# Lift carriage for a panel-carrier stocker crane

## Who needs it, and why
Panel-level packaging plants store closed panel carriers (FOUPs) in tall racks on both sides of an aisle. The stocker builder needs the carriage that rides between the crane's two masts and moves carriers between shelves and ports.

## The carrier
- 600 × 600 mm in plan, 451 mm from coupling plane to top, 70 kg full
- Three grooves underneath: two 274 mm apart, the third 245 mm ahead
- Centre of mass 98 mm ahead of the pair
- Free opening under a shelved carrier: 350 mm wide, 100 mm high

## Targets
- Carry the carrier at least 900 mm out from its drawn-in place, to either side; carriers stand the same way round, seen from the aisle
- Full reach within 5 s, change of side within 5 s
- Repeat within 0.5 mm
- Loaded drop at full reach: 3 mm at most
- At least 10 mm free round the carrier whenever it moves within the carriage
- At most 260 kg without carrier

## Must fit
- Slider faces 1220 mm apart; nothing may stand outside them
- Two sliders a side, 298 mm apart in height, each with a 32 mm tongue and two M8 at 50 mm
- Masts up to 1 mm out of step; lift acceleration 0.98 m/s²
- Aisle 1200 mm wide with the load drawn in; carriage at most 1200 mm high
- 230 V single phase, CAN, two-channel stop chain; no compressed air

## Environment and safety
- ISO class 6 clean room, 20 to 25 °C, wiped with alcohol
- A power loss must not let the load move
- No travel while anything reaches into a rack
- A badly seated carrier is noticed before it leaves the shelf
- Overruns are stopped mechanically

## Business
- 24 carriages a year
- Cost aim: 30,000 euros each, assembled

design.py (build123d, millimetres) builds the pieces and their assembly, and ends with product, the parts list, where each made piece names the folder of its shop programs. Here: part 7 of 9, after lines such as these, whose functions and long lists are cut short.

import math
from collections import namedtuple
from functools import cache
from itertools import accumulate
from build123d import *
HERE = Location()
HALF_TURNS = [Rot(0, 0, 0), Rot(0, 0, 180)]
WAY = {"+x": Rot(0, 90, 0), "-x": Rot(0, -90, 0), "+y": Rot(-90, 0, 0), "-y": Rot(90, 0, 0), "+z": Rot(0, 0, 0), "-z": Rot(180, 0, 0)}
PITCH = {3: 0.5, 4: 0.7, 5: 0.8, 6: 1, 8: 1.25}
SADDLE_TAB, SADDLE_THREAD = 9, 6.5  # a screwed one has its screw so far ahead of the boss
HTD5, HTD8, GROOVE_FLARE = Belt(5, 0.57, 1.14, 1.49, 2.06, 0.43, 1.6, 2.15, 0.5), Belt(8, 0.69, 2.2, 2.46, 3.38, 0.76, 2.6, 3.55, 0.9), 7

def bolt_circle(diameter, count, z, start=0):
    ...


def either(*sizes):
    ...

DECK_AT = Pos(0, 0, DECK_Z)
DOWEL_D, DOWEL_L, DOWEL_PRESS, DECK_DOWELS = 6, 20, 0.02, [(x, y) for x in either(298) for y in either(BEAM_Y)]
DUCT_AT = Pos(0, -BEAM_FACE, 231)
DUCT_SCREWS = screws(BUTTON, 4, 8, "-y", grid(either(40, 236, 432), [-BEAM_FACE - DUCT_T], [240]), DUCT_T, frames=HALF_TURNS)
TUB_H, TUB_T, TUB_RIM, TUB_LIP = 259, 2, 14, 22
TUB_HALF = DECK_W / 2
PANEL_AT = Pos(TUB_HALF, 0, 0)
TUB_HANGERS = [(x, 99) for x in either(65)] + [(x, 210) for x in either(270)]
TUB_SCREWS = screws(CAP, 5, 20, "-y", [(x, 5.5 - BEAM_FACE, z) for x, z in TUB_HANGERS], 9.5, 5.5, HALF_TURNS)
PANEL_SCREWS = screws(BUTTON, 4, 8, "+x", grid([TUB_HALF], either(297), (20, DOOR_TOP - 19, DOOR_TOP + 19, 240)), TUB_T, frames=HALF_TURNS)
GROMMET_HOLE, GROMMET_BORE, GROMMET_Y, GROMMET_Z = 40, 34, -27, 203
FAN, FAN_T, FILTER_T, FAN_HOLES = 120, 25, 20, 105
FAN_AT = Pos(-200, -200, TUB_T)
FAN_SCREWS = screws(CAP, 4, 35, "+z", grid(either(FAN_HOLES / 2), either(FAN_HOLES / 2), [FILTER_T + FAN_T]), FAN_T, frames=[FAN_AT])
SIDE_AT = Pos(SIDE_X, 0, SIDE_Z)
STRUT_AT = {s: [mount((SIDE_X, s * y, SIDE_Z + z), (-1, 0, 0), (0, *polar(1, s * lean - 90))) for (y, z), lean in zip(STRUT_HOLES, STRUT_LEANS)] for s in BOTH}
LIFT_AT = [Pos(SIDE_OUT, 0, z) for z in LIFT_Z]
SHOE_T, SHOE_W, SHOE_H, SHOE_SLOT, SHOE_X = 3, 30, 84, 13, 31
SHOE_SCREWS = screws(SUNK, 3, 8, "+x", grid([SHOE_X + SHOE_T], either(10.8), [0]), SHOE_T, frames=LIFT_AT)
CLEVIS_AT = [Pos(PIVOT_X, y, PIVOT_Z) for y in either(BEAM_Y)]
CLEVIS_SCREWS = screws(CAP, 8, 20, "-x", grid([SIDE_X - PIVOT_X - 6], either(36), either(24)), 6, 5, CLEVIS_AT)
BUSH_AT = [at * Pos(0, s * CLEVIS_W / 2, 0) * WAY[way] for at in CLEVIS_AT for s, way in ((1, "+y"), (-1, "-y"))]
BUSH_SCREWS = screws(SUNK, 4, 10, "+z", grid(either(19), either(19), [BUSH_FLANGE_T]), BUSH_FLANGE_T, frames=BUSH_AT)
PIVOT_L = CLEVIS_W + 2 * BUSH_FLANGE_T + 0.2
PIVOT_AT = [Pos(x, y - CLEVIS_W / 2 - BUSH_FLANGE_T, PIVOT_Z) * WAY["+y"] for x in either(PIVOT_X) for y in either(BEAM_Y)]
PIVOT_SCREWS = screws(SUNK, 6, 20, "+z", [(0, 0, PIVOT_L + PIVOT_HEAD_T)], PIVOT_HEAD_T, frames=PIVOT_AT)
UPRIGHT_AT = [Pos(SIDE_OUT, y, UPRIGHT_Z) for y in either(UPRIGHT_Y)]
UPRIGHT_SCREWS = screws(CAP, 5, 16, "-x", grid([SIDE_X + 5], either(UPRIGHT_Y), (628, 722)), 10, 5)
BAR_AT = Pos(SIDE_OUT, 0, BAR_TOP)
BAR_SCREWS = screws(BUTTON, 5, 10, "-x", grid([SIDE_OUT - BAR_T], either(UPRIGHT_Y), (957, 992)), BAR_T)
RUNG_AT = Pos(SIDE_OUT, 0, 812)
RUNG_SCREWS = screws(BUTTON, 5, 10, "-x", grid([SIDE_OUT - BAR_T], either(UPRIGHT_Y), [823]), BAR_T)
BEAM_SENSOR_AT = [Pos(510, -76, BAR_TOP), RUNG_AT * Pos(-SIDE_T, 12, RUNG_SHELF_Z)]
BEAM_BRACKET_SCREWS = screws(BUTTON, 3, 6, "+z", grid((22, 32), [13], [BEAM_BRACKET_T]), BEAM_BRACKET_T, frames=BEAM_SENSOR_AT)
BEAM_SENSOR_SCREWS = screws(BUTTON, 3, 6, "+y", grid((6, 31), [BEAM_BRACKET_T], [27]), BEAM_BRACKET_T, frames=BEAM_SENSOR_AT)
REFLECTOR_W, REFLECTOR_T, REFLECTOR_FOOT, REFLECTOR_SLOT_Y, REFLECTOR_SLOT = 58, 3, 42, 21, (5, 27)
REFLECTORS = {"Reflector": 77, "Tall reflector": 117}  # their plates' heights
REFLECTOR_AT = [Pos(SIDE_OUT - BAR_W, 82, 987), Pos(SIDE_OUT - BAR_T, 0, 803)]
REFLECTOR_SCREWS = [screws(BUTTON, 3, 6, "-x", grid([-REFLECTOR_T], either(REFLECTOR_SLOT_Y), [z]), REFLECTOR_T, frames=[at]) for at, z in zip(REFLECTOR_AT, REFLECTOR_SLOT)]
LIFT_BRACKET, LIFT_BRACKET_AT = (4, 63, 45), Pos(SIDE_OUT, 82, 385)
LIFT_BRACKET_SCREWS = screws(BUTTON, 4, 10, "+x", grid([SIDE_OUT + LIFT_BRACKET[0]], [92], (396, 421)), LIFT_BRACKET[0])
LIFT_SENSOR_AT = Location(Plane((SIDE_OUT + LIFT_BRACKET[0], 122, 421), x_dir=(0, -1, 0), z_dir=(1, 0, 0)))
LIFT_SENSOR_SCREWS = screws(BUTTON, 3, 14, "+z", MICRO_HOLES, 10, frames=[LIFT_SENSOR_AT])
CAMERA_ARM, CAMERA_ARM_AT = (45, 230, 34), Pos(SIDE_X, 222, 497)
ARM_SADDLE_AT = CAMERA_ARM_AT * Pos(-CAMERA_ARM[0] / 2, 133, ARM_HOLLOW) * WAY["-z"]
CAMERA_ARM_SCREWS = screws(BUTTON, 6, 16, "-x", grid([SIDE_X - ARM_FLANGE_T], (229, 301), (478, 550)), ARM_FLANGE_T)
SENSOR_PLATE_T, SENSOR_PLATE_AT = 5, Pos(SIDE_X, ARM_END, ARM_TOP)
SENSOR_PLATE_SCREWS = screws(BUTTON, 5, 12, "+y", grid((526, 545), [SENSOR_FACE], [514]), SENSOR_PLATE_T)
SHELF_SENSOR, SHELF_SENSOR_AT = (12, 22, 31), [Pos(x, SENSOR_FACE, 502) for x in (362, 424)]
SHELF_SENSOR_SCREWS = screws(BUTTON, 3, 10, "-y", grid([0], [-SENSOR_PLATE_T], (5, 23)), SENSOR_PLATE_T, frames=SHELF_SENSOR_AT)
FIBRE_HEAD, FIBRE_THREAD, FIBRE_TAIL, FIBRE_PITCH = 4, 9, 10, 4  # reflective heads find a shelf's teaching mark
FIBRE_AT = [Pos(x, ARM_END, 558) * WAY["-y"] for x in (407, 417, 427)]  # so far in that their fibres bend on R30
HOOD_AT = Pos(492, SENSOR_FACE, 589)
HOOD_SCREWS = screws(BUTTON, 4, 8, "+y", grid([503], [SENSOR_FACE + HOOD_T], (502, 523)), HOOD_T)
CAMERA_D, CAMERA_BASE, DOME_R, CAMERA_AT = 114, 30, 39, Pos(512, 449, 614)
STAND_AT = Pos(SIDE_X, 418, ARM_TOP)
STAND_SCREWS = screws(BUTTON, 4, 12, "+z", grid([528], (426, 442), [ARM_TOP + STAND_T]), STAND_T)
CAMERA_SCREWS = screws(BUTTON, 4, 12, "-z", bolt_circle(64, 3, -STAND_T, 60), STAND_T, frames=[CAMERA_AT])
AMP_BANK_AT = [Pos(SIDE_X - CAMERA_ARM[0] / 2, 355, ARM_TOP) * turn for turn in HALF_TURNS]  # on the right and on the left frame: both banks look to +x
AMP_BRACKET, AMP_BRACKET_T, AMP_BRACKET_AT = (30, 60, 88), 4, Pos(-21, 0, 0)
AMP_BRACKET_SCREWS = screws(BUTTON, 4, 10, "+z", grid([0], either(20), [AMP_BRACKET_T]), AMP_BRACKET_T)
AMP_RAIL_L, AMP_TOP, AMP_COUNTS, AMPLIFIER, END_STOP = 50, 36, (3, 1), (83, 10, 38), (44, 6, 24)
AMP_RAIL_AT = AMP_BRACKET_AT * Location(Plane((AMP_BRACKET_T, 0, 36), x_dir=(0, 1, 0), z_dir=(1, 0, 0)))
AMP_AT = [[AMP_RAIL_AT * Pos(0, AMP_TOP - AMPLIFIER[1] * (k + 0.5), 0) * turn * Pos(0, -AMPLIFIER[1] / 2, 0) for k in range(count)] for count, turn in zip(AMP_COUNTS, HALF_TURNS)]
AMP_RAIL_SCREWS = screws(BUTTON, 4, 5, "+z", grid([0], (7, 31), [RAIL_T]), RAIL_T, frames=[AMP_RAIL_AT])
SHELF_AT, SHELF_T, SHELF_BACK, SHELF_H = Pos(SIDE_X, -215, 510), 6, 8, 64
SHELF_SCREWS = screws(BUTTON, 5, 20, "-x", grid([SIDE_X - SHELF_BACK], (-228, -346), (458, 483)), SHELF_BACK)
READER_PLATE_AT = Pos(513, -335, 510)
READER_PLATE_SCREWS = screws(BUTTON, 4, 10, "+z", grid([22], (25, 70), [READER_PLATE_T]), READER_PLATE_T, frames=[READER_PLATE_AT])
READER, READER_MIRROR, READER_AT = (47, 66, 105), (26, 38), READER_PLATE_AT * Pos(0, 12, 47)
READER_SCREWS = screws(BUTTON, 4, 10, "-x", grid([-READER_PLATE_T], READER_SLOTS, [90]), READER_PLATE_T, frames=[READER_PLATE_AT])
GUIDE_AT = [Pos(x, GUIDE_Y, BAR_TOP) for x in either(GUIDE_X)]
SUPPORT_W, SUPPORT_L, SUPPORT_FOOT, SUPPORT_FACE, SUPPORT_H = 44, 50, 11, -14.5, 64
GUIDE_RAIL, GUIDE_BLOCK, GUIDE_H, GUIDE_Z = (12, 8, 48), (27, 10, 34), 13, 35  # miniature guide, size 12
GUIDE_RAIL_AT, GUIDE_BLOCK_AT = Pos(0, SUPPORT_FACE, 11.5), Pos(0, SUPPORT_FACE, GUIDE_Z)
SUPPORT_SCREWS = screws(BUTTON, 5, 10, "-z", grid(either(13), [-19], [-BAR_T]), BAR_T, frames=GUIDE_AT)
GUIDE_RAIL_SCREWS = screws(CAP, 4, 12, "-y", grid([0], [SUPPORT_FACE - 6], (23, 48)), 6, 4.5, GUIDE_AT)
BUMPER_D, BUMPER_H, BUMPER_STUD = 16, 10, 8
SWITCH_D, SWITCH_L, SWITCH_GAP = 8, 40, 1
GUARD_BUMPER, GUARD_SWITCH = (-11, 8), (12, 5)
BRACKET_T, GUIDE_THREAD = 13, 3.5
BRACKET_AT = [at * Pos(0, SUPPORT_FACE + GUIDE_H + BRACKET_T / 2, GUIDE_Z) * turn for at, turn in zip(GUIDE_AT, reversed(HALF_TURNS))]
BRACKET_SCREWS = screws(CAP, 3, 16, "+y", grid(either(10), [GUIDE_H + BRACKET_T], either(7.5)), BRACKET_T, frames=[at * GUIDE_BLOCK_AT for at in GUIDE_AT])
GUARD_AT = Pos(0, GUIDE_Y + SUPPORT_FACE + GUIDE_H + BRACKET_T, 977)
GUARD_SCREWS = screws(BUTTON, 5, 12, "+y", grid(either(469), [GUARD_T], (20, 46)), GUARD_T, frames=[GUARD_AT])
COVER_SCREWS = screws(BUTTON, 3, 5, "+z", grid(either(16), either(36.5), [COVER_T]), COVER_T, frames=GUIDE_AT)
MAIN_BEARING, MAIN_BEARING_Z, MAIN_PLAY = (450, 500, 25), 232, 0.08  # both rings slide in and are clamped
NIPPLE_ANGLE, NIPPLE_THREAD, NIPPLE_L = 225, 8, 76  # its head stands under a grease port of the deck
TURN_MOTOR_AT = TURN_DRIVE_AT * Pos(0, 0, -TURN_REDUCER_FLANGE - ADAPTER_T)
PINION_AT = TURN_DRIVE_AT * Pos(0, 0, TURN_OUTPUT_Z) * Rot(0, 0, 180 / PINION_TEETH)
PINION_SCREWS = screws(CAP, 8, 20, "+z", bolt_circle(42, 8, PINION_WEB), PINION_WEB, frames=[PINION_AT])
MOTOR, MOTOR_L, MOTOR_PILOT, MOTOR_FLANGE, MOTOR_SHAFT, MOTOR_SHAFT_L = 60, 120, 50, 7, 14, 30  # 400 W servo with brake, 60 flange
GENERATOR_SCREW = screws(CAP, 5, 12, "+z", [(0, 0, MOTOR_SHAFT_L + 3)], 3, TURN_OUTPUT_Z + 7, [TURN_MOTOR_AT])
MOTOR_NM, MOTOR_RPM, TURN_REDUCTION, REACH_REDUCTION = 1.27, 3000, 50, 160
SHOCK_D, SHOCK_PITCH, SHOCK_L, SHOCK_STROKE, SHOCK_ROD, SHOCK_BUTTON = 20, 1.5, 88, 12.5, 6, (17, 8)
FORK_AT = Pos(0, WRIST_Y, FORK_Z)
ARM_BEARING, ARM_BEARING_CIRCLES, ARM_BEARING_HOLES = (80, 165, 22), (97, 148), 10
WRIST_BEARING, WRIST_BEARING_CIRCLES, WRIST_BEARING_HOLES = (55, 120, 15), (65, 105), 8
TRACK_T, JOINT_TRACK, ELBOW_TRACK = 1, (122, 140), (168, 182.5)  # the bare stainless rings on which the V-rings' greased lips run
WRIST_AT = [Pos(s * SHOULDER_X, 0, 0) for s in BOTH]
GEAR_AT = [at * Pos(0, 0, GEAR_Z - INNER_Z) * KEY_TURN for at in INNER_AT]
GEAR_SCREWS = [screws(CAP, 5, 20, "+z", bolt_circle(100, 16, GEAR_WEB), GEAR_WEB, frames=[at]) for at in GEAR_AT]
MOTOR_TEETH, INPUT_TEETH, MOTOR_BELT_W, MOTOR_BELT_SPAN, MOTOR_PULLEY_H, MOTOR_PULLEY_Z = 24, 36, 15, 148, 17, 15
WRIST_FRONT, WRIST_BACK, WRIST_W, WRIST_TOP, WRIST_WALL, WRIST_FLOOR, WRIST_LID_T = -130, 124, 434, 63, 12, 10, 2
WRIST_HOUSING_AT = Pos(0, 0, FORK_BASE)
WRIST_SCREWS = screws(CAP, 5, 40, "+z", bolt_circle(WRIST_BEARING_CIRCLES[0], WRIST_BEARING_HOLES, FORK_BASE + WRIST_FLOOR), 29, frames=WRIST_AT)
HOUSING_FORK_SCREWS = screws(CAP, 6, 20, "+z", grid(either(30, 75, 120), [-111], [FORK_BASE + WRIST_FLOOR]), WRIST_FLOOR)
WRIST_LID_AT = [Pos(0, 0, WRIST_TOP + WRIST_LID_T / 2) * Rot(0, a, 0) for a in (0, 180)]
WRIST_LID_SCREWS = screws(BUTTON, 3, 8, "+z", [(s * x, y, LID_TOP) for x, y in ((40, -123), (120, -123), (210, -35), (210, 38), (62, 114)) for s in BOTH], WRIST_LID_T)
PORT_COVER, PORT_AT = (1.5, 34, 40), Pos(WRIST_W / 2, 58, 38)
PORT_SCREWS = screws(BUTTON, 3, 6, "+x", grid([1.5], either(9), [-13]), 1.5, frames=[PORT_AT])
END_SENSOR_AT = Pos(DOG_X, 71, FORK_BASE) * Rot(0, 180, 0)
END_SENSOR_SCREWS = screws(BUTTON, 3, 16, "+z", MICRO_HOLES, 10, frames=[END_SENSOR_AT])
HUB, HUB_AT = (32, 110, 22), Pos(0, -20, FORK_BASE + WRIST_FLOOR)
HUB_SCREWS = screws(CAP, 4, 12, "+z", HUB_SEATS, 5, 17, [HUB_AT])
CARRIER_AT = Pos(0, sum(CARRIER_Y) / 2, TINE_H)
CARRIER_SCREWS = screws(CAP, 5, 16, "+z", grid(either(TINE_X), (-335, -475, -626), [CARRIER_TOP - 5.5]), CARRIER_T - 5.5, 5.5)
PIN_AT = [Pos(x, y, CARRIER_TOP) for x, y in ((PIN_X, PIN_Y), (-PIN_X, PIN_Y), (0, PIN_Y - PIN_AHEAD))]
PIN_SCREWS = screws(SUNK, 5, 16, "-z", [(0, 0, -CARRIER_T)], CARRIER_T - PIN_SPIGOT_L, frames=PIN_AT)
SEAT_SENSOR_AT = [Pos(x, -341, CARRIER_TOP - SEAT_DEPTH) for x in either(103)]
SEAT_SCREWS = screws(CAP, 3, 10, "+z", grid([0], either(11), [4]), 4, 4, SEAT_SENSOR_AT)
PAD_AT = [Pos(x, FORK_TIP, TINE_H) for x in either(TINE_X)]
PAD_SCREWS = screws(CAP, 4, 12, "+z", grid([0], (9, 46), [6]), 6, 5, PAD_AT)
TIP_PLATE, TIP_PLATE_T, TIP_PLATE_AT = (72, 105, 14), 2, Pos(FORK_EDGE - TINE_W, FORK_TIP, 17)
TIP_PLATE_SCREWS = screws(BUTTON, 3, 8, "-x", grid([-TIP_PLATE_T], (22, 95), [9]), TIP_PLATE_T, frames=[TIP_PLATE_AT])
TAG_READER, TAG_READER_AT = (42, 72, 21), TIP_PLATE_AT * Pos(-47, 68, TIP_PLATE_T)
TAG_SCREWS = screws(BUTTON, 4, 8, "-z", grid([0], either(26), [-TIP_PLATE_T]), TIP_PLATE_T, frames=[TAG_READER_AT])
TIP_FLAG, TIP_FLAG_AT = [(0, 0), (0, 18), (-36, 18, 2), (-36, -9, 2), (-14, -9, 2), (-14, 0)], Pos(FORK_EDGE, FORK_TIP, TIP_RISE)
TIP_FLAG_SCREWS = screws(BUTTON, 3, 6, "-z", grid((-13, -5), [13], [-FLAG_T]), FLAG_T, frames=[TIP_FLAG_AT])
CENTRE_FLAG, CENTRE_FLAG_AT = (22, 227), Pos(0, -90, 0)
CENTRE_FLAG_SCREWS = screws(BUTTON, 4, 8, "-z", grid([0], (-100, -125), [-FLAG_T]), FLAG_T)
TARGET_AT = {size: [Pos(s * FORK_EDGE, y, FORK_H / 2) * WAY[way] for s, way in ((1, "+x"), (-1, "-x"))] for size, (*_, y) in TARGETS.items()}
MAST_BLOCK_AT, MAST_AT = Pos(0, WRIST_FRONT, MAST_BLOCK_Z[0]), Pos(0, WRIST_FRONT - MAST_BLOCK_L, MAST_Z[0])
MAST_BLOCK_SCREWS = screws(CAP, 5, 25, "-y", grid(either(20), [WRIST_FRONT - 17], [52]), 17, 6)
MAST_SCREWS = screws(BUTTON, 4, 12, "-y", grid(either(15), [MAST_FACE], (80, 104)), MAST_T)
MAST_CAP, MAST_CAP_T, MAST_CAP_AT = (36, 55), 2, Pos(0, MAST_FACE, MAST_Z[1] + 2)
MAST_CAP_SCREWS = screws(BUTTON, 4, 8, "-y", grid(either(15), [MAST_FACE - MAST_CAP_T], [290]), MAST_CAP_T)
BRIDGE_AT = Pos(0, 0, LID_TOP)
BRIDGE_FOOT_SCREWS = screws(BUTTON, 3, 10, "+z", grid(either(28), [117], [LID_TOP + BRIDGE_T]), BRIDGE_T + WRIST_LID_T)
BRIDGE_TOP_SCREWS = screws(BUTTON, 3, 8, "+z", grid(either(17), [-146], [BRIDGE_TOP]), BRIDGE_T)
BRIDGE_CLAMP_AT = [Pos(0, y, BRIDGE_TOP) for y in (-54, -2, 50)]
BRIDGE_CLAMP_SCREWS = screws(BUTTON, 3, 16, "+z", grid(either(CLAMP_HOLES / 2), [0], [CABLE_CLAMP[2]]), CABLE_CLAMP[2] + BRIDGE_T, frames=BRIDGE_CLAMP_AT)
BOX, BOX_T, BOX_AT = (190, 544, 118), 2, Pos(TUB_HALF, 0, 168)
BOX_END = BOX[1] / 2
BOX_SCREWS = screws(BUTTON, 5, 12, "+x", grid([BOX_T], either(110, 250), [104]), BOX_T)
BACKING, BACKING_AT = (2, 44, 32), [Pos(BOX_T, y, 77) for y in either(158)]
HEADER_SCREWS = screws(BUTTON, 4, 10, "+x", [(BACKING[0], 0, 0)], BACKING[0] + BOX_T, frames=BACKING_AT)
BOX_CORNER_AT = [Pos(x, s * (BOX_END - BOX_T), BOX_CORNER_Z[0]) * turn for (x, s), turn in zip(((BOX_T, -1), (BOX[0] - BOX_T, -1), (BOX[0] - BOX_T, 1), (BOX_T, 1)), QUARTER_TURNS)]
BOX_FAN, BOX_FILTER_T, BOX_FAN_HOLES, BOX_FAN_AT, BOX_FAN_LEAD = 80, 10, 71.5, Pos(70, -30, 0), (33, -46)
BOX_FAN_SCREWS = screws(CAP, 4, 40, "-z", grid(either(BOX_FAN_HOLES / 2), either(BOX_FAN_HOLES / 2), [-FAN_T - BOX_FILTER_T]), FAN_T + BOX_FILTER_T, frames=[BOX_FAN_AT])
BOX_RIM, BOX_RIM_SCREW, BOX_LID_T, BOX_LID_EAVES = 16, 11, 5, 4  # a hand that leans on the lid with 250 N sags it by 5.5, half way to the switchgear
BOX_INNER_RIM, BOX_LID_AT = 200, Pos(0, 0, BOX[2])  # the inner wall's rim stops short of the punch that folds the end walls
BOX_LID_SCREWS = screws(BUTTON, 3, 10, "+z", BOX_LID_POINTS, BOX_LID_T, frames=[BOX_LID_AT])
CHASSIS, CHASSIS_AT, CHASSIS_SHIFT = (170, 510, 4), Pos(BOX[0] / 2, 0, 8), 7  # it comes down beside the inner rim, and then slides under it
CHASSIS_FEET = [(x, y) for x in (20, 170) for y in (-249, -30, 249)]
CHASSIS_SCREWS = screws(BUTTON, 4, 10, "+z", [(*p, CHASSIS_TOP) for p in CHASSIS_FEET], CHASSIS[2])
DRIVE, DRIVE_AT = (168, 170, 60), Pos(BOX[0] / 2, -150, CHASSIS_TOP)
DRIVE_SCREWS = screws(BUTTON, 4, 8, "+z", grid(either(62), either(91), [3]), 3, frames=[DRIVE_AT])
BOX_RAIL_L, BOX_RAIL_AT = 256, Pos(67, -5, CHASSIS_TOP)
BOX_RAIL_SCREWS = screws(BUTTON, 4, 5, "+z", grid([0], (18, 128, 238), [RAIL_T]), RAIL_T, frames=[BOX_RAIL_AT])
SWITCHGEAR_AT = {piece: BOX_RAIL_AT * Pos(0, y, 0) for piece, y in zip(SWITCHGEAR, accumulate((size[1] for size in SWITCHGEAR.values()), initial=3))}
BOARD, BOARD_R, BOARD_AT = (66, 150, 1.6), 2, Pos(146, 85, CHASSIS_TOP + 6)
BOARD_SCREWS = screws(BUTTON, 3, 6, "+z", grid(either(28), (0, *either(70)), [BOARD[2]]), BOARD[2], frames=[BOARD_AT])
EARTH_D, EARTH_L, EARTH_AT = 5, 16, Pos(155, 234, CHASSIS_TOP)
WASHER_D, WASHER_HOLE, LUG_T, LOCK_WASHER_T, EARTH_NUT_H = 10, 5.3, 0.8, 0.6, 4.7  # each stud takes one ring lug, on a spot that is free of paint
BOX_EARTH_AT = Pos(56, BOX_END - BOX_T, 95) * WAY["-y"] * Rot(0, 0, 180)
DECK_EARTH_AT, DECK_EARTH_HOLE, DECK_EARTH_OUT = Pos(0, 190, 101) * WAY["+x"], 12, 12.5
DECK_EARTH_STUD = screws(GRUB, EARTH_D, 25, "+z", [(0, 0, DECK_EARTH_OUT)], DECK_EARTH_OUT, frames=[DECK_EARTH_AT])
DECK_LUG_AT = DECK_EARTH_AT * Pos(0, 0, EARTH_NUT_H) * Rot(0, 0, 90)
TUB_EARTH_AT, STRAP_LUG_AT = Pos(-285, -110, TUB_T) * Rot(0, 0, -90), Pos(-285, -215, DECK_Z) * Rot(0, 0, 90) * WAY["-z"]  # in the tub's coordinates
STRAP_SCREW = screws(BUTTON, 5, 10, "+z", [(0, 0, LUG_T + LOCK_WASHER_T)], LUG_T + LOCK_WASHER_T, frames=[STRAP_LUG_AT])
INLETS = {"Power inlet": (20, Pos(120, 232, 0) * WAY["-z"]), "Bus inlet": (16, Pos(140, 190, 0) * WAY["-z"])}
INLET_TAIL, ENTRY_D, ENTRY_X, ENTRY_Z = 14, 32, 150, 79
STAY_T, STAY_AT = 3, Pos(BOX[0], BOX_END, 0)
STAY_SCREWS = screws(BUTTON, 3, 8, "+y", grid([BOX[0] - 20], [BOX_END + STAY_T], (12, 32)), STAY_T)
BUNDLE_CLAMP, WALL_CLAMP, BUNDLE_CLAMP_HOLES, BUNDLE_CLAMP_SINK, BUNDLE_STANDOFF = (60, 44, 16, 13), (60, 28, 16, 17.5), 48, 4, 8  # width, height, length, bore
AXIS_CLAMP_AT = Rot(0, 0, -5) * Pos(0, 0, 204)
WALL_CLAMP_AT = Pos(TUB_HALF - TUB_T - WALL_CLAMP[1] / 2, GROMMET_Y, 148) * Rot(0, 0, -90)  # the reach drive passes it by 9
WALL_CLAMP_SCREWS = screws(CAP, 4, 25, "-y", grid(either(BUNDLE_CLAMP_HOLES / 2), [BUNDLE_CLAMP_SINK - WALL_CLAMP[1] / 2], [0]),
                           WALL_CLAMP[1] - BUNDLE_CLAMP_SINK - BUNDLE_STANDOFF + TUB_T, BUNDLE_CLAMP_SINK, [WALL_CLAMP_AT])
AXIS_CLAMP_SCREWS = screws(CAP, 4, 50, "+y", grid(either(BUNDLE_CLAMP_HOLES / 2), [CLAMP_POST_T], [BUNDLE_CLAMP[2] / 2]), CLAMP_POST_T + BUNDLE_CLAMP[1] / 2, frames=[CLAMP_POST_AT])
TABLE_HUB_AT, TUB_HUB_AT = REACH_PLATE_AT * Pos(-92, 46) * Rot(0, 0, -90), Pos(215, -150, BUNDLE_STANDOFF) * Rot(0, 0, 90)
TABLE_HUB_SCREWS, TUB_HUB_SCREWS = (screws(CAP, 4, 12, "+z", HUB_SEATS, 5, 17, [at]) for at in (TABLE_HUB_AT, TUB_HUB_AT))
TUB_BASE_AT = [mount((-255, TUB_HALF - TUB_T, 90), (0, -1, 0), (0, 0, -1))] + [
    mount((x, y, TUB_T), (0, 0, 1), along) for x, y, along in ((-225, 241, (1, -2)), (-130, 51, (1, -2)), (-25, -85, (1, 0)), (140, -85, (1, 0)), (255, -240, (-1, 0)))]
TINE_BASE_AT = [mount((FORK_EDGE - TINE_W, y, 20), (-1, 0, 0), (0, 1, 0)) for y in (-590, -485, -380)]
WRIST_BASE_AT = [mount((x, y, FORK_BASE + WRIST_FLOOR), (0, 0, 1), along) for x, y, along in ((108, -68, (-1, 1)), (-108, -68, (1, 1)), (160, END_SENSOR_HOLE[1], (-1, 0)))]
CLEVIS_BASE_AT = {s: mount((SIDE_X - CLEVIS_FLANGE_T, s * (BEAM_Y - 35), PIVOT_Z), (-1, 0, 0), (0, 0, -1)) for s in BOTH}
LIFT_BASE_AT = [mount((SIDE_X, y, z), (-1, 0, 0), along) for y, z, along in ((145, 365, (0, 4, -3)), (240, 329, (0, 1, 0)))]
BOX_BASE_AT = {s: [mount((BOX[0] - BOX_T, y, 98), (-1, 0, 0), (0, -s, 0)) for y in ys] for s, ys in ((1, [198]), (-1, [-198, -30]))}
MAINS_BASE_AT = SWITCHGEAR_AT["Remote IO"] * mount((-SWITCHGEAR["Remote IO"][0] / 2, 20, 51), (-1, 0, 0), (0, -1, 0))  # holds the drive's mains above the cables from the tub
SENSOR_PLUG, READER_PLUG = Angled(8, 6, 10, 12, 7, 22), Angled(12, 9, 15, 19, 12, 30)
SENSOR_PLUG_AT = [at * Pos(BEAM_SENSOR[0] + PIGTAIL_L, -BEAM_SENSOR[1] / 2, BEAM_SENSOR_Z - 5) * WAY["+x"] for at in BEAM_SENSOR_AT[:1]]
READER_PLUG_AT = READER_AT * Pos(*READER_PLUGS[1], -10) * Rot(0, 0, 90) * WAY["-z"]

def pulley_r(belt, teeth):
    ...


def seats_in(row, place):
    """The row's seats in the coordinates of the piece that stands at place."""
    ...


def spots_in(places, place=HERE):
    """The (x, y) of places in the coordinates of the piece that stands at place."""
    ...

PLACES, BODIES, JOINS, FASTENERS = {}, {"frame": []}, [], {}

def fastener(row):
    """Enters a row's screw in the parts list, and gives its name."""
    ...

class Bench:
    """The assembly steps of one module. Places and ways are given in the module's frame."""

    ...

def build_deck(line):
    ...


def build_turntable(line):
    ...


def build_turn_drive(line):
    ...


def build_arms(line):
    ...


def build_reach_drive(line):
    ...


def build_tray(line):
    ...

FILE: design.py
def build_fork(line):
    plate = Bench(FORK_AT, "fork")
    plate.put("Carrier plate", CARRIER_AT)
    plate.put("Kinematic pin", PIN_AT)
    plate.put("Seat sensor", SEAT_SENSOR_AT)
    plate.screw(PIN_SCREWS, SEAT_SCREWS)
    fork = Bench(FORK_AT, "fork")
    name = fork.put("Fork", HERE)
    fork.put("Joint seal track", [at * Pos(0, 0, -TRACK_T) for at in WRIST_AT], "-z", join=(name, "glue"))
    fork.bases(TINE_BASE_AT, name)
    fork.take("carrier plate", plate, "+z", 60)
    fork.put("Tip pad", PAD_AT)
    fork.put("Tip plate", TIP_PLATE_AT)
    fork.put("Tip flag", TIP_FLAG_AT, "-z")
    fork.put("Centre flag", CENTRE_FLAG_AT, "-z")
    fork.screw(CARRIER_SCREWS, PAD_SCREWS, TIP_PLATE_SCREWS, TIP_FLAG_SCREWS, CENTRE_FLAG_SCREWS)
    fork.put("Tag reader", TAG_READER_AT)
    fork.put("Large target", TARGET_AT["large"], own=True)
    fork.put("Small target", TARGET_AT["small"], own=True)
    fork.bases(WRIST_BASE_AT, fork.put("Wrist housing", WRIST_HOUSING_AT))
    fork.put("End sensor", END_SENSOR_AT, "-z")
    fork.put("Sensor hub", HUB_AT)
    fork.put("Port cover", PORT_AT, "+x")
    fork.put("Post block", MAST_BLOCK_AT)
    fork.screw(TAG_SCREWS, HOUSING_FORK_SCREWS, END_SENSOR_SCREWS, HUB_SCREWS, PORT_SCREWS, MAST_BLOCK_SCREWS)
    line = line.on(FORK_AT, "fork")
    line.take("fork", fork, "+z", 200)
    line.screw(WRIST_SCREWS)
    line.put("Cable bridge", BRIDGE_AT)
    line.screw(BRIDGE_TOP_SCREWS)
    line.put("Cable clamp", BRIDGE_CLAMP_AT)
    line.bolt(BRIDGE_CLAMP_SCREWS)
    line.put("Wrist lid", WRIST_LID_AT, "+x", WRIST_W / 2, own=True)  # once the flat cable is plugged in, the halves slide under the bridge's foot
    line.screw(WRIST_LID_SCREWS, BRIDGE_FOOT_SCREWS)
    line.put("Back post", MAST_AT)
    line.put("Post cap", MAST_CAP_AT)
    line.screw(MAST_SCREWS, MAST_CAP_SCREWS)


def build_cable_clamps(line):
    """They close round the main cables, which are laid while the machine is still open from below."""
    table = line.on(HERE, "table")
    table.lead(table.copy("Bundle clamp", AXIS_CLAMP_AT), (-70, 0, 0), (0, 110, 0), (0, 0, -200), turn=AXIS_CLAMP_AT)
    for seat in AXIS_CLAMP_SCREWS.seats:
        table.lead(table.copy(fastener(AXIS_CLAMP_SCREWS), seat), (0, 90, 0), (0, 0, -200), turn=AXIS_CLAMP_AT)
    line.lead(line.copy("Wall clamp", WALL_CLAMP_AT), (-30, 0, 0), (0, 0, -150))
    line.screw(WALL_CLAMP_SCREWS)


def build_tub(line):
    tub = Bench()
    name = tub.put("Tub", HERE)
    tub.put("Clinch nut", [seat * Pos(0, 0, -2 * TUB_T) * WAY["-z"] for seat in PANEL_SCREWS.seats], travel=10, join=(name, "press"), own=True)
    tub.put("Tub standoff", [turn * Pos(x, TUB_T - TUB_HALF, z) * WAY["-y"] for turn in HALF_TURNS for x, z in TUB_HANGERS], "-z", 15, join=(name, "press"), own=True)
    tub.put("Fan standoff", [Pos(seat.position.X, seat.position.Y, 0) for seat in FAN_SCREWS.seats], "-z", join=(name, "press"))
    tub.put("Clamp standoff", [Pos(*spot, 0) for spot in spots_in(TUB_HUB_SCREWS.seats)], "-z", join=(name, "press"))
    tub.put("Switch hub", TUB_HUB_AT, travel=300)
    tub.screw(TUB_HUB_SCREWS)
    tub.bases(TUB_BASE_AT, name)
    tub.put("Earth stud", TUB_EARTH_AT * Pos(0, 0, -TUB_T), "-z", join=(name, "press"))
    tub.earth(TUB_EARTH_AT)
    tub.put("Filter", FAN_AT, travel=300)
    tub.put("Fan", FAN_AT * Pos(0, 0, FILTER_T), travel=300)
    tub.screw(FAN_SCREWS)
    line.take("tub", tub, "-z", 300)
    line.screw(TUB_SCREWS)
    line.put("Lock washer", STRAP_LUG_AT * Pos(0, 0, LUG_T), "-z")
    line.lead(line.copy(fastener(STRAP_SCREW), STRAP_SCREW.seats[0]), (0, 0, -40), (-80, 0, 0), (0, 0, -250))
    line.put("Tub door", PANEL_AT, "+x", 20)
    left = Bench(HALF_TURNS[1])
    build_panel(left, "Tub panel", "Blind grommet")
    line.steps.append({"group": "left tub panel", "steps": left.steps})
    line.lead("@left tub panel", (-20, 0, 0), (0, 0, -300))
    line.put("Cable duct", [turn * DUCT_AT for turn in HALF_TURNS], "-y", own=True)
    line.screw(PANEL_SCREWS, DUCT_SCREWS)


def build_panel(side, piece, grommet):
    panel = side.put(piece, PANEL_AT, "-x")
    side.put(grommet, Pos(TUB_HALF, GROMMET_Y, GROMMET_Z) * WAY["+x"], join=(panel, "snap"), own=True)
    return panel


def build_header():
    header = Bench()
    panel = build_panel(header, "Tub header", "Tub grommet")
    header.put("Clamp standoff", [Pos(TUB_HALF, *tuple(seat.position)[1:]) * WAY["-x"] for seat in WALL_CLAMP_SCREWS.seats], "+x", join=(panel, "press"))
    header.put("Clinch nut", [BOX_AT * at * Pos(-BOX_T - TUB_T, 0, 0) * WAY["-x"] for at in BACKING_AT], travel=10, join=(panel, "press"), own=True)
    return header

def build_control_box(line):
    chassis = Bench(BOX_AT)
    plate = chassis.put("Mounting plate", CHASSIS_AT)
    chassis.put("Board standoff", [Pos(seat.position.X, seat.position.Y, CHASSIS_AT.position.Z) for seat in BOARD_SCREWS.seats], "-z", join=(plate, "press"))
    chassis.put("Earth stud", EARTH_AT * Pos(0, 0, -CHASSIS[2]), "-z", join=(plate, "press"))
    chassis.put("Sensor board", BOARD_AT)
    chassis.put("Servo drive", DRIVE_AT)
    rail = chassis.put("Box rail", BOX_RAIL_AT)
    chassis.screw(BOARD_SCREWS, DRIVE_SCREWS, BOX_RAIL_SCREWS)
    for piece, at in SWITCHGEAR_AT.items():
        chassis.put(piece, at, "+y", 300, join=(rail, "clamp"))
    chassis.bases(MAINS_BASE_AT, "Remote IO-1")
    chassis.earth(EARTH_AT)
    box = Bench(BOX_AT)
    name = box.put("Control box", HERE)
    for at in BOX_CORNER_AT:
        corner = box.copy("Box corner", at)
        box.lead(corner, (20, 20, 0), (0, 0, 150), turn=at)
        JOINS.append([corner, name, "weld"])
    box.put("Clinch nut", [Pos(*spot, BOX_T) for spot in spots_in(BOX_FAN_SCREWS.seats)], travel=10, join=(name, "press"))
    box.put("Box standoff", [Pos(*p, 0) for p in CHASSIS_FEET], "-z", join=(name, "press"))
    box.put("Box clinch nut", [seat * Pos(0, 0, -STAY_T - BOX_T) * WAY["-z"] for seat in STAY_SCREWS.seats], travel=10, join=(name, "press"), own=True)
    for seat in BOX_LID_SCREWS.seats:
        nut = box.copy("Box clinch nut", seat * Pos(0, 0, -BOX_LID_T - BOX_T) * WAY["-z"])
        box.lead(nut, (0, 0, -10), (math.copysign(BOX_RIM, BOX[0] / 2 - seat.position.X), -math.copysign(BOX_RIM, seat.position.Y), 0), (0, 0, 60))
        JOINS.append([nut, name, "press"])
    box.put("Earth stud", BOX_EARTH_AT * Pos(0, 0, -BOX_T), "+y", join=(name, "press"))
    box.put("Lead grommet", Pos(*BOX_FAN_LEAD), travel=150, join=(name, "glue"))
    for piece, (thread, at) in INLETS.items():
        box.put(piece, at, "-z")
        box.put(f"Thin nut M{thread}", at * Pos(0, 0, -BOX_T) * WAY["-z"], travel=150)
    box.put("Box fan", BOX_FAN_AT * Pos(0, 0, -FAN_T), "-z")
    box.put("Box filter", BOX_FAN_AT * Pos(0, 0, -FAN_T - BOX_FILTER_T), "-z")
    box.take("tub header", build_header(), "-x", 80)
    box.put("Backing plate", BACKING_AT, "+x", 20)
    box.screw(BOX_FAN_SCREWS, HEADER_SCREWS)
    line.put("Tub gasket", DECK_AT, "-z", 300, join=("Deck-1", "glue"))
    line = line.on(BOX_AT, "frame")
    line.steps.append({"group": "control box", "steps": box.steps})
    line.lead("@control box", (5, 0, 0), (0, 0, -300))
    line.put("Cable stay", STAY_AT, "-z")
    line.screw(BOX_SCREWS, STAY_SCREWS)
    line.put("Deck earth stud", DECK_EARTH_STUD.seats, "+x", 30)
    line.put("Earth nut", DECK_EARTH_AT, "+x", 20)
    line.steps.append({"group": "switchgear", "steps": chassis.steps})
    line.lead("@switchgear", (0, 0, 8), (CHASSIS_SHIFT, 0, 0), (0, 0, 150))
    line.screw(CHASSIS_SCREWS)
    line.bases(BOX_BASE_AT[1] + BOX_BASE_AT[-1], name)
    line.earth(DECK_LUG_AT)
    line.earth(BOX_EARTH_AT)


def close_control_box(line):
    """The slit bushes go round the side frames' leads after their plugs have passed the holes."""
    line = line.on(BOX_AT, "frame")
    for s, way in ((1, "+y"), (-1, "-y")):
        line.put("Grommet", Pos(ENTRY_X, s * BOX_END, ENTRY_Z) * WAY[way], way, 10, join=("Control box-1", "snap"))
    line.put("Box lid", BOX_LID_AT, travel=150)
    line.screw(BOX_LID_SCREWS)


def build_camera_arm(turn, k):
    camera = Bench(turn)
    camera.put("Camera stand", STAND_AT)
    camera.put("Dome camera", CAMERA_AT)
    camera.screw(CAMERA_SCREWS)
    arm = Bench(turn)
    name = arm.put("Camera arm", CAMERA_ARM_AT)
    arm.saddles(ARM_SADDLE_AT)
    arm.put("Sensor plate", SENSOR_PLATE_AT, "+y")
    arm.put("Shelf sensor", SHELF_SENSOR_AT, "+y")
    arm.put("Fibre head", FIBRE_AT[:AMP_COUNTS[k]], travel=FIBRE_THREAD + 2, own=True)
    arm.put("Sensor hood", HOOD_AT, "+y")
    arm.screw(SENSOR_PLATE_SCREWS, SHELF_SENSOR_SCREWS, HOOD_SCREWS)
    bank = arm.on(turn * AMP_BANK_AT[k], "frame")
    bank.put("Amplifier bracket", AMP_BRACKET_AT)
    rail = bank.put("Amplifier rail", AMP_RAIL_AT, "+x")
    bank.screw(AMP_BRACKET_SCREWS, AMP_RAIL_SCREWS)
    bank.put("End stop", AMP_RAIL_AT * Pos(0, AMP_TOP - AMPLIFIER[1] * AMP_COUNTS[k] - END_STOP[1], 0), join=(rail, "clamp"))
    bank.put("Fibre amplifier", AMP_AT[k][::-1], join=(rail, "clamp"))
    arm.take(f"camera of {name}", camera, "+z", 150)
    arm.screw(STAND_SCREWS)
    return arm


def build_side_frame(line, turn, hand):
    side = Bench(turn)
    plate = side.put("Side plate", SIDE_AT)
    side.put("Lift block", LIFT_AT, "+x", join=(plate, "weld"))  # TIG fillet all round
    side.put("Lift shoe", [at * Pos(SHOE_X, 0, 0) for at in LIFT_AT], "+x")
    clevises = [side.put("Clevis", at, "-x") for at in CLEVIS_AT]
    side.screw(SHOE_SCREWS, CLEVIS_SCREWS)
    for end, clevis in zip(either(1), clevises):
        side.saddles(STRUT_AT[end][1:])
        side.bases(CLEVIS_BASE_AT[end], clevis)
    side.bases(LIFT_BASE_AT, plate)
    side.put("Pivot bush", BUSH_AT, travel=20, own=True)
    side.put("Upright", UPRIGHT_AT, "+x")
    side.put("Top bar", BAR_AT)
    side.put("Sensor rung" if hand == "right" else "Reflector rung", RUNG_AT, "-x")
    side.screw(BUSH_SCREWS, UPRIGHT_SCREWS, BAR_SCREWS, RUNG_SCREWS)
    if hand == "right":
        side.put("Beam sensor bracket", BEAM_SENSOR_AT, "-x")
        side.put("Beam sensor", BEAM_SENSOR_AT[0], travel=50)
        side.put("Low beam sensor", BEAM_SENSOR_AT[1], travel=50)
        side.screw(BEAM_BRACKET_SCREWS, BEAM_SENSOR_SCREWS)
        side.put("Sensor plug", SENSOR_PLUG_AT, travel=10, own=True)
    else:
        for piece, at in zip(REFLECTORS, REFLECTOR_AT):
            backing = side.put(f"{piece} plate", at, "-x")
            side.put(piece, at * Pos(-REFLECTOR_T, 0, 0), "-x", join=(backing, "glue"))
        side.screw(*REFLECTOR_SCREWS)
    side.put("Lift sensor bracket", LIFT_BRACKET_AT, "+x")
    side.put("Micro sensor", LIFT_SENSOR_AT, "+x")
    side.put("Reader shelf", SHELF_AT, "-x")
    side.put("Reader plate", READER_PLATE_AT, "-x")
    side.screw(LIFT_BRACKET_SCREWS, LIFT_SENSOR_SCREWS, SHELF_SCREWS, READER_PLATE_SCREWS)
    side.put("Code reader", READER_AT, "+x")
    side.take(f"{hand} camera arm", build_camera_arm(turn, HANDS.index(hand)), "-x", 200)
    side.screw(READER_SCREWS, CAMERA_ARM_SCREWS)
    side.lead(side.copy("Reader plug", READER_PLUG_AT), (0, 0, -10), (60, 0, 0))
    line.on(turn, "frame").take(f"{hand} side frame", side, "+x", 300)


def build_pivots(line):
    line.put("Pivot pin", PIVOT_AT, "-z", PIVOT_L + 2, own=True)
    line.put("Pivot cap", [at * Pos(0, 0, PIVOT_L) for at in PIVOT_AT], travel=60)
    line.screw(PIVOT_SCREWS)


def build_hold_down(line, turn, body):
    fixed, moving = line.on(turn, "frame"), line.on(turn, body)
    fixed.put("Guide support", GUIDE_AT)
    fixed.screw(SUPPORT_SCREWS)
    for at in GUIDE_AT:
        fixed.unit([("Guide rail", at * GUIDE_RAIL_AT, "frame"), ("Guide block", at * GUIDE_BLOCK_AT, body)], "+y")
    fixed.screw(GUIDE_RAIL_SCREWS)
    for at in GUIDE_AT:
        fixed.put("Bumper", at * Pos(*GUARD_BUMPER, SUPPORT_FOOT))
        fixed.switch(at * Pos(*GUARD_SWITCH, SUPPORT_FOOT), BUMPER_H - SWITCH_GAP)
    moving.put("Guard bracket", BRACKET_AT, "+y")
    moving.put("Guard beam", GUARD_AT)
    moving.screw(BRACKET_SCREWS, GUARD_SCREWS)
    fixed.put("Guide cover", [at * half for at, half in zip(GUIDE_AT, reversed(HALF_TURNS))])
    fixed.screw(COVER_SCREWS)


HANDS, GUARDS = ("right", "left"), ("rear guard", "front guard")
INNER_BELTS, OUTER_BELTS = ("Inner belt", "Left inner belt"), ("Outer belt", "Left outer belt")


def build_carriage():
    line = Bench()
    for build in (build_deck, build_turntable, build_turn_drive, build_reach_drive, build_arms, build_tray, build_fork):
        build(line)
    for turn, hand in zip(HALF_TURNS, HANDS):
        build_side_frame(line, turn, hand)
    for build in (build_pivots, build_control_box, build_cable_clamps, build_tub):
        build(line)
    for turn, body in zip(HALF_TURNS, GUARDS):
        build_hold_down(line, turn, body)
    close_control_box(line)
    return line.steps


ORDER = build_carriage()

# ================================================================ parts list
GREY, LEAD, WHITE, BLACK, STEEL = "#69696b paint", "#69696b plastic", "#ececf4 plastic", "black plastic", "stainless steel"
MADE = {
    ("aluminium 6061-T6", GREY): [
        "Deck", "Cross beam", "Zero block", "Side plate", "Lift block", "Clevis", "Camera arm", "Reader shelf", "Guide support", "Guard bracket", "Turntable",
        "Shoulder post", "Inner link", "Outer link", "Shoulder cap", "Elbow cap", "Front stand", "Rear stand", "Cable clamp", "Wrist housing",
        "Carrier plate", "Post block", "Back post", "Rim ring", "Sensor plate", "Splice clamp"],
    ("aluminium 6061-T6", "aluminium"): [
        "Bearing housing", "Turn plate", "Turn leg", "Motor adapter", "Turn stop", "Switch post", "Reach plate", "Hanger post", "Reach stop", "Reach striker", "Idler roller",
        "Mounting plate", "Outer idler roller", "Clamp post"],
    ("aluminium 7075-T6", "aluminium"): ["Shoulder pulley", "Fixed pulley", "Wrist pulley"],
    ("aluminium 6063-T6", GREY): ["Upright"],
    ("aluminium 5052-H32", GREY): [
        "Corner cover", "Cable duct", "Tub", "Tub panel", "Top bar", "Sensor rung", "Reflector rung", "Reflector plate", "Sensor hood", "Camera stand", "Reader plate",
        "Guard beam", "Guide cover", "Shoulder cover", "Link hatch", "Cable tray", "Back stop", "Wrist lid", "Port cover", "Tip plate", "Post cap", "Lift sensor bracket",
        "Amplifier bracket", "Tall reflector plate", "Tub door", "Tub header", "Control box", "Box corner", "Home dog"],
    ("aluminium 5052-H32", "aluminium"): ["Backing plate"],
    ("stainless steel 304", GREY): ["Beam sensor bracket", "Cable bridge", "Cable stay", "Shoulder lid", "Inner lid", "Elbow rim", "Outer lid"],
    ("stainless spring steel 301", GREY): ["Tip flag", "Centre flag"],
    ("stainless spring steel 301", STEEL): ["Joint seal track", "Elbow seal track"],
    ("spring steel", "steel"): ["Scissor spring"],
    ("stainless steel 304", STEEL): ["Lift shoe", "Pivot pin", "Pivot cap", "Zero scale", "Idler stud", "Outer idler stud"],
    ("stainless steel 440C", STEEL): ["Kinematic pin"],
    ("steel C45", "blackened steel"): ["Clamp ring", "Ring gear", "Striker", "Shoulder shaft", "Elbow shaft", "Wrist shaft", "Elbow pulley", "Gear post"],
    ("steel C45", GREY): ["Fork", "Pivot bush"],
    ("alloy steel 42CrMo4", "blackened steel"): ["Turn pinion", "Scissor wheel", "Shoulder gear"],
    ("acetal (POM)", "#69696b plastic"): ["Tip pad", "Tray liner"],
    ("stainless steel 303", STEEL): ["Large target", "Small target"],
    ("PC", "clear"): ["Box lid"],
    ("rubber NBR", "black rubber"): ["Inner gasket", "Outer gasket"],
    ("foam", "black rubber"): ["Tub gasket"],
    ("FR4", "green plastic"): ["Sensor board"],
}


def thread(male, d, pitch, start, end):
    return {"male": male, "d": d, "pitch": pitch, "from": list(start), "to": list(end)}


def stud(d, pitch, length):
    return [thread(True, d, pitch, (0, 0, 0), (0, 0, -length))]


def tapped(row, place, depth, count=None):
    """The threads that the first screws of a row find in a bought part."""
    return [thread(False, row.d, PITCH[row.d], (seat * Pos(0, 0, -row.grip)).position, (seat * Pos(0, 0, -row.grip - depth)).position) for seat in seats_in(row, place)[:count]]


def ring_threads(circle, count, width, start=0):
    return [thread(False, 5, PITCH[5], (x, y, 0), (x, y, width)) for x, y, _ in bolt_circle(circle, count, 0, start)]


def pulley_thread(teeth):
    return [thread(False, 5, PITCH[5], (-MOTOR_SHAFT / 2, 0, MOTOR_PULLEY_H / 2), (2 - pulley_r(HTD5, teeth), 0, MOTOR_PULLEY_H / 2))]


def coupling(male, plug, place=HERE):
    """The thread by which an angled plug holds on its unit."""
    return thread(male, plug.thread, 1, place.position, (place * Pos(0, 0, -plug.depth)).position)


def bought(name, material, finish, grams, threads=None):
    return {"bought": name, "material": material, "finish": finish, "grams": grams, **({"threads": threads} if threads else {})}


SERVO = f"AC servo motor 200 V 400 W {MOTOR_NM} N m {MOTOR_RPM} rpm, {MOTOR} flange, with 24 V brake and absolute encoder, M12 connectors"
TURN_REDUCER = f"strain wave reducer, size 25, {TURN_REDUCTION}:1, with output bearing"
REACH_REDUCER = f"strain wave reducer, size 32, {REACH_REDUCTION}:1, with input shaft and output bearing"
MAIN_ROLLERS, ARM_ROLLERS, WRIST_ROLLERS = ("crossed roller bearing {} x {} x {}, sealed, clean-room grease".format(*size) for size in (MAIN_BEARING, ARM_BEARING, WRIST_BEARING))
MINI_GUIDE = "miniature linear guide, size 12, rail 48 long and tapped from behind, one block"
RACE = "bearing steel 100Cr6"
BOUGHT = {
    "Motor case": bought(SERVO, "aluminium", "black paint", 1570),
    "Motor shaft": bought(SERVO, "steel C45", "steel", 130, tapped(GENERATOR_SCREW, TURN_MOTOR_AT, 12)),
    "Turn reducer case": bought(TURN_REDUCER, "steel C45", "steel", 950),
    "Turn reducer output": bought(TURN_REDUCER, "steel C45", "steel", 400, tapped(PINION_SCREWS, PINION_AT, 12)),
    "Wave generator": bought(TURN_REDUCER, "steel C45", "steel", 150),
    "Reach reducer case": bought(REACH_REDUCER, "steel C45", "steel", 2085),
    "Reach reducer output": bought(REACH_REDUCER, "steel C45", "steel", 950, tapped(GEAR_SCREWS[0], GEAR_AT[0], 10)),
    "Reach reducer input": bought(REACH_REDUCER, "steel C45", "steel", 65),
    "Main bearing outer": bought(MAIN_ROLLERS, RACE, "steel", 3400),
    "Main bearing inner": bought(MAIN_ROLLERS, RACE, "steel", 3200),
    "Arm bearing outer": bought(ARM_ROLLERS, RACE, "steel", 1550, ring_threads(ARM_BEARING_CIRCLES[1], ARM_BEARING_HOLES, ARM_BEARING[2], 18)),
    "Arm bearing inner": bought(ARM_ROLLERS, RACE, "steel", 1060),
    "Wrist bearing outer": bought(WRIST_ROLLERS, RACE, "steel", 590),
    "Wrist bearing inner": bought(WRIST_ROLLERS, RACE, "steel", 410, ring_threads(WRIST_BEARING_CIRCLES[0], WRIST_BEARING_HOLES, WRIST_BEARING[2])),
    **{f"{piece} {ring}": {"bought": f"BEARING {number}"} for piece, number in (("Gear bearing", 6008), ("Elbow steady", 6205), ("Idler bearing", 6804)) for ring in ("outer", "inner")},
    "Table seal": bought("V-ring seal 500", "rubber FKM", "black rubber", 110),
    "Elbow seal": bought("V-ring seal 165", "rubber FKM", "black rubber", 35),
    "Joint seal": bought("V-ring seal 120", "rubber FKM", "black rubber", 25),
    **{belt: bought("timing belt 968-8M-30, steel cord", "rubber PU", "black rubber", 190) for belt in INNER_BELTS},
    **{belt: bought("timing belt 896-8M-25, aramid cord", "rubber PU", "black rubber", 110) for belt in OUTER_BELTS},
    "Toothed idler": bought("timing idler pulley 22-8M-30, 33 between its flanges, with two bearing seats 32", "aluminium", "aluminium", 130),
    "Locking assembly": bought("keyless locking assembly 24 x 50, 380 N m, shaft clamp with slit rings", "steel C45", "steel", 250),
    "Circlip": bought("circlip DIN 471 70 x 2.5", "spring steel", "blackened steel", 22),
    "Motor belt": bought("timing belt 450-5M-15, steel cord", "rubber PU", "black rubber", 28),
    "Motor pulley": bought("timing pulley 24-5M-15, bore 14 with keyway", "aluminium", "aluminium", 40, pulley_thread(MOTOR_TEETH)),
    "Input pulley": bought("timing pulley 36-5M-15, bore 14 with keyway", "aluminium", "aluminium", 95, pulley_thread(INPUT_TEETH)),
    "Shoulder key": bought("parallel key DIN 6885 A 10 x 8 x 50", "steel C45", "steel", 30),
    "Guide rail": bought(MINI_GUIDE, "stainless steel 440C", STEEL, 30, tapped(GUIDE_RAIL_SCREWS, GUIDE_AT[0] * GUIDE_RAIL_AT, GUIDE_RAIL[1], 2)),
    "Guide block": bought(MINI_GUIDE, "stainless steel 440C", STEEL, 35, tapped(BRACKET_SCREWS, GUIDE_AT[0] * GUIDE_BLOCK_AT, GUIDE_THREAD, 4)),
    "Bumper": bought("urethane stop 16 x 10 with M6 stud", "rubber PU", "black rubber", 6, stud(6, 1, BUMPER_STUD)),
    "Shock absorber": bought("sealed clean-room shock absorber M20 x 1.5, stroke 12.5, 41 J, for 180 to 910 kg", "stainless steel 303", STEEL, 130,
                             [thread(True, SHOCK_D, SHOCK_PITCH, (0, 0, -SHOCK_STROKE), (0, 0, -SHOCK_L))]),
    "Reach buffer": bought("solid urethane buffer 34 x 30, 90 Shore A, 850 N/mm, with M6 stud", "rubber PU", "black rubber", 40, stud(6, 1, 2 * BUMPER_STUD)),
    "Breather": bought("filter breather M8", "PP", WHITE, 5, stud(8, 1.25, 9)),
    "Grease nipple": bought("grease nipple M6, 90 degrees, on an extension of 76", "stainless steel 303", STEEL, 42, stud(6, 1, NIPPLE_THREAD)),
    "Proximity switch": bought("inductive proximity switch M8, 2 mm on all metals, 24 V 10 mA, M8 connector", "stainless steel 303", STEEL, 15, stud(SWITCH_D, 1, SWITCH_L)),
    "Dome camera": bought("dome camera 24 V 4 W", "PC", WHITE, 330, tapped(CAMERA_SCREWS, CAMERA_AT, 9)),
    "Code reader": bought("bar code reader with mirror hood, 24 V 4.5 W", "aluminium", "#dde2e8 paint", 400,
                          [*tapped(READER_SCREWS, READER_AT, 7), coupling(True, READER_PLUG, READER_AT.inverse() * READER_PLUG_AT)]),
    "Beam sensor": bought("retro-reflective photoelectric sensor 24 V 30 mA with M8 pigtail", "PBT-GF30", BLACK, 35,
                          [*tapped(BEAM_SENSOR_SCREWS, BEAM_SENSOR_AT[0], 6, 2), coupling(True, SENSOR_PLUG, BEAM_SENSOR_AT[0].inverse() * SENSOR_PLUG_AT[0])]),
    "Low beam sensor": bought("retro-reflective photoelectric sensor 24 V 30 mA with its own lead, leaving downward", "PBT-GF30", BLACK, 20,
                              tapped(BEAM_SENSOR_SCREWS, BEAM_SENSOR_AT[0], 6, 2)),
    "Shelf sensor": bought("photoelectric distance sensor 24 V 30 mA", "PBT-GF30", BLACK, 20, tapped(SHELF_SENSOR_SCREWS, SHELF_SENSOR_AT[0], 7, 2)),
    "Micro sensor": bought("photo micro sensor 24 V 20 mA", "PC", WHITE, 12),
    "End sensor": bought("photo micro sensor 24 V 20 mA, slot 8 at a right angle", "PC", WHITE, 12),
    "Seat sensor": bought("flat reflective seating sensor 24 V 20 mA", "PC", WHITE, 8),
    "Tag reader": bought("carrier tag reader 24 V 2 W, RS-485", "PBT-GF30", WHITE, 90, tapped(TAG_SCREWS, TAG_READER_AT, 8)),
    "Sensor hub": bought("sensor distribution box 24 V, 6 x M8 from the sides, four poles, two signals a port, Micro-Fit header", "PBT-GF30", BLACK, 90),
    "Switch hub": bought("sensor distribution box 24 V, 6 x M8 from the sides, four poles, M12 home run and M12 onward", "PBT-GF30", BLACK, 90),
    "Sensor plug": bought("angled cable socket M8, three poles, 24 V, moulded on its lead", "PA6", BLACK, 5, [coupling(False, SENSOR_PLUG)]),
    "Reader plug": bought("angled cable socket M12, A-coded, 24 V, moulded on its lead", "PA6", LEAD, 14, [coupling(False, READER_PLUG)]),
    "Fibre amplifier": bought("fibre sensor amplifier 24 V 40 mA, rail clip, passes its supply on to its neighbour", "PC", BLACK, 30),
    "Fibre head": bought("reflective fibre unit, M4 head, twin fibre 2.2", "stainless steel 303", STEEL, 2, stud(FIBRE_HEAD, PITCH[FIBRE_HEAD], FIBRE_THREAD)),
    "End stop": bought("rail end stop, clip", "PA6", LEAD, 5),
    "Reflector": bought("self-adhesive reflector 55 x 34", "acrylic", "#f6ecee plastic", 2),
    "Tall reflector": bought("self-adhesive reflector 55 x 74", "acrylic", "#f6ecee plastic", 4),
    "Amplifier rail": bought("top-hat rail 35 x 7.5, 50 long", "steel DC01", "zinc steel", 17),
    "Box rail": bought(f"top-hat rail 35 x 7.5, {BOX_RAIL_L} long", "steel DC01", "zinc steel", 85),
    "Servo drive": bought("two-axis servo drive 230 V 2 x 400 W with safe torque off, CANopen, M12 motor and encoder sockets", "aluminium", "light grey plastic", 1500),
    "Remote IO": bought("fieldbus input and output block 24 V, 32 points and three serial ports, sensor supplies limited to 1 A, rail clip", "PC", "light grey plastic", 220),
    "Safety relay": bought("safety relay 24 V, two channels, rail clip", "PC", "light grey plastic", 180),
    "Power supply": bought("power supply 230 V to 24 V 90 W, rail clip", "PC", "light grey plastic", 330),
    "Contactor": bought("contactor 230 V 9 A, coil 24 V with suppressor, mirror contact, rail clip", "PA6", "light grey plastic", 230),
    "Mains filter": bought("interference filter 230 V 10 A, rail clip", "PA6", "light grey plastic", 190),
    "Breaker": bought("two-pole circuit breaker and isolator 230 V 10 A, rail clip", "PA6", "light grey plastic", 230),
    "Terminal block": bought("terminal block, five bridged earth ways, 2.5 mm2, rail clip", "PA6", "grey plastic", 110),
    "Power inlet": bought("panel connector M23, 250 V 16 A, M20 thread, with leads of 1.5 mm2", "brass C360", "nickel", 60, stud(20, 1.5, INLET_TAIL)),
    "Bus inlet": bought("panel connector M12, eight poles, fieldbus and stop chain, M16 thread, with leads of 0.25 mm2", "brass C360", "nickel", 30, stud(16, 1.5, INLET_TAIL)),
    "Fan": bought("fan 120 x 25, 24 V 5 W", "PBT-GF30", BLACK, 190),
    "Filter": bought("HEPA filter cassette 120 x 120 x 20", "PP", WHITE, 70),
    "Box fan": bought("fan 80 x 25, 24 V 3.5 W", "PBT-GF30", BLACK, 90),

    "Box filter": bought("fine filter cassette 80 x 80 x 10", "PP", WHITE, 20),
    "Grommet": bought("slit cable bush 32 for a bundle of 13, cord grip", "rubber EPDM", "black rubber", 8),
    "Tub grommet": bought("cable grommet 40", "rubber EPDM", "black rubber", 6),
    "Blind grommet": bought("blind grommet 40", "rubber EPDM", "black rubber", 8),
    "Guide sleeve": bought("plain polymer bush 60 x 65 x 12 with rounded mouths", "acetal (POM)", WHITE, 8),
    "Trunk grommet": bought("slit cable bush 20, cord grip", "rubber EPDM", "black rubber", 6),
    "Lead grommet": bought("cable bush 6, cord grip", "rubber EPDM", "black rubber", 0.2),
    "Bundle clamp": bought("split cable clamp 60 x 44 x 16 with a three-hole rubber insert and threaded inserts, cord grip", "PA6", BLACK, 42,
                           tapped(AXIS_CLAMP_SCREWS, AXIS_CLAMP_AT, BUNDLE_CLAMP[1] / 2)),
    "Wall clamp": bought("split cable clamp 60 x 28 x 16 with a six-hole rubber insert, cord grip", "PA6", BLACK, 25),
    "Tie saddle": bought("cable tie saddle 18 x 9 with its screw M4 x 8", "PA6", LEAD, 2, stud(4, PITCH[4], SADDLE_THREAD)),
    "Tie base": bought("cable tie base 19 x 19 with acrylic adhesive", "PA6", LEAD, 0.8),
    "Flat cable splice": bought("cable splice moulded over its crimp terminals, flat to round, five pairs, 24 V", "rubber PU", WHITE, 18),
    "Lock washer": bought("toothed lock washer DIN 6798 A 5.3", "stainless steel 304", STEEL, 0.3),
    "Earth stud": {"bought": f"STUD M{EARTH_D}x{EARTH_L}"},
    "Deck earth stud": {"bought": f"ROD M{EARTH_D}x{DECK_EARTH_STUD.length}"},
    "Earth nut": {"bought": f"ISO4032 M{EARTH_D}"},
    "Dowel": {"bought": f"ISO2338 {DOWEL_D}x{DOWEL_L}"},
    "Clinch nut": {"bought": "CLINCH M4"},
    "Box clinch nut": {"bought": "CLINCH M3"},
    "Lock nut": {"bought": "ISO10511 M3"},
    "Tub standoff": {"bought": "STANDOFF M5x12"},
    "Fan standoff": {"bought": "STANDOFF M4x20"},
    "Clamp standoff": {"bought": f"STANDOFF M4x{BUNDLE_STANDOFF}"},
    "Box standoff": {"bought": "STANDOFF M4x8"},
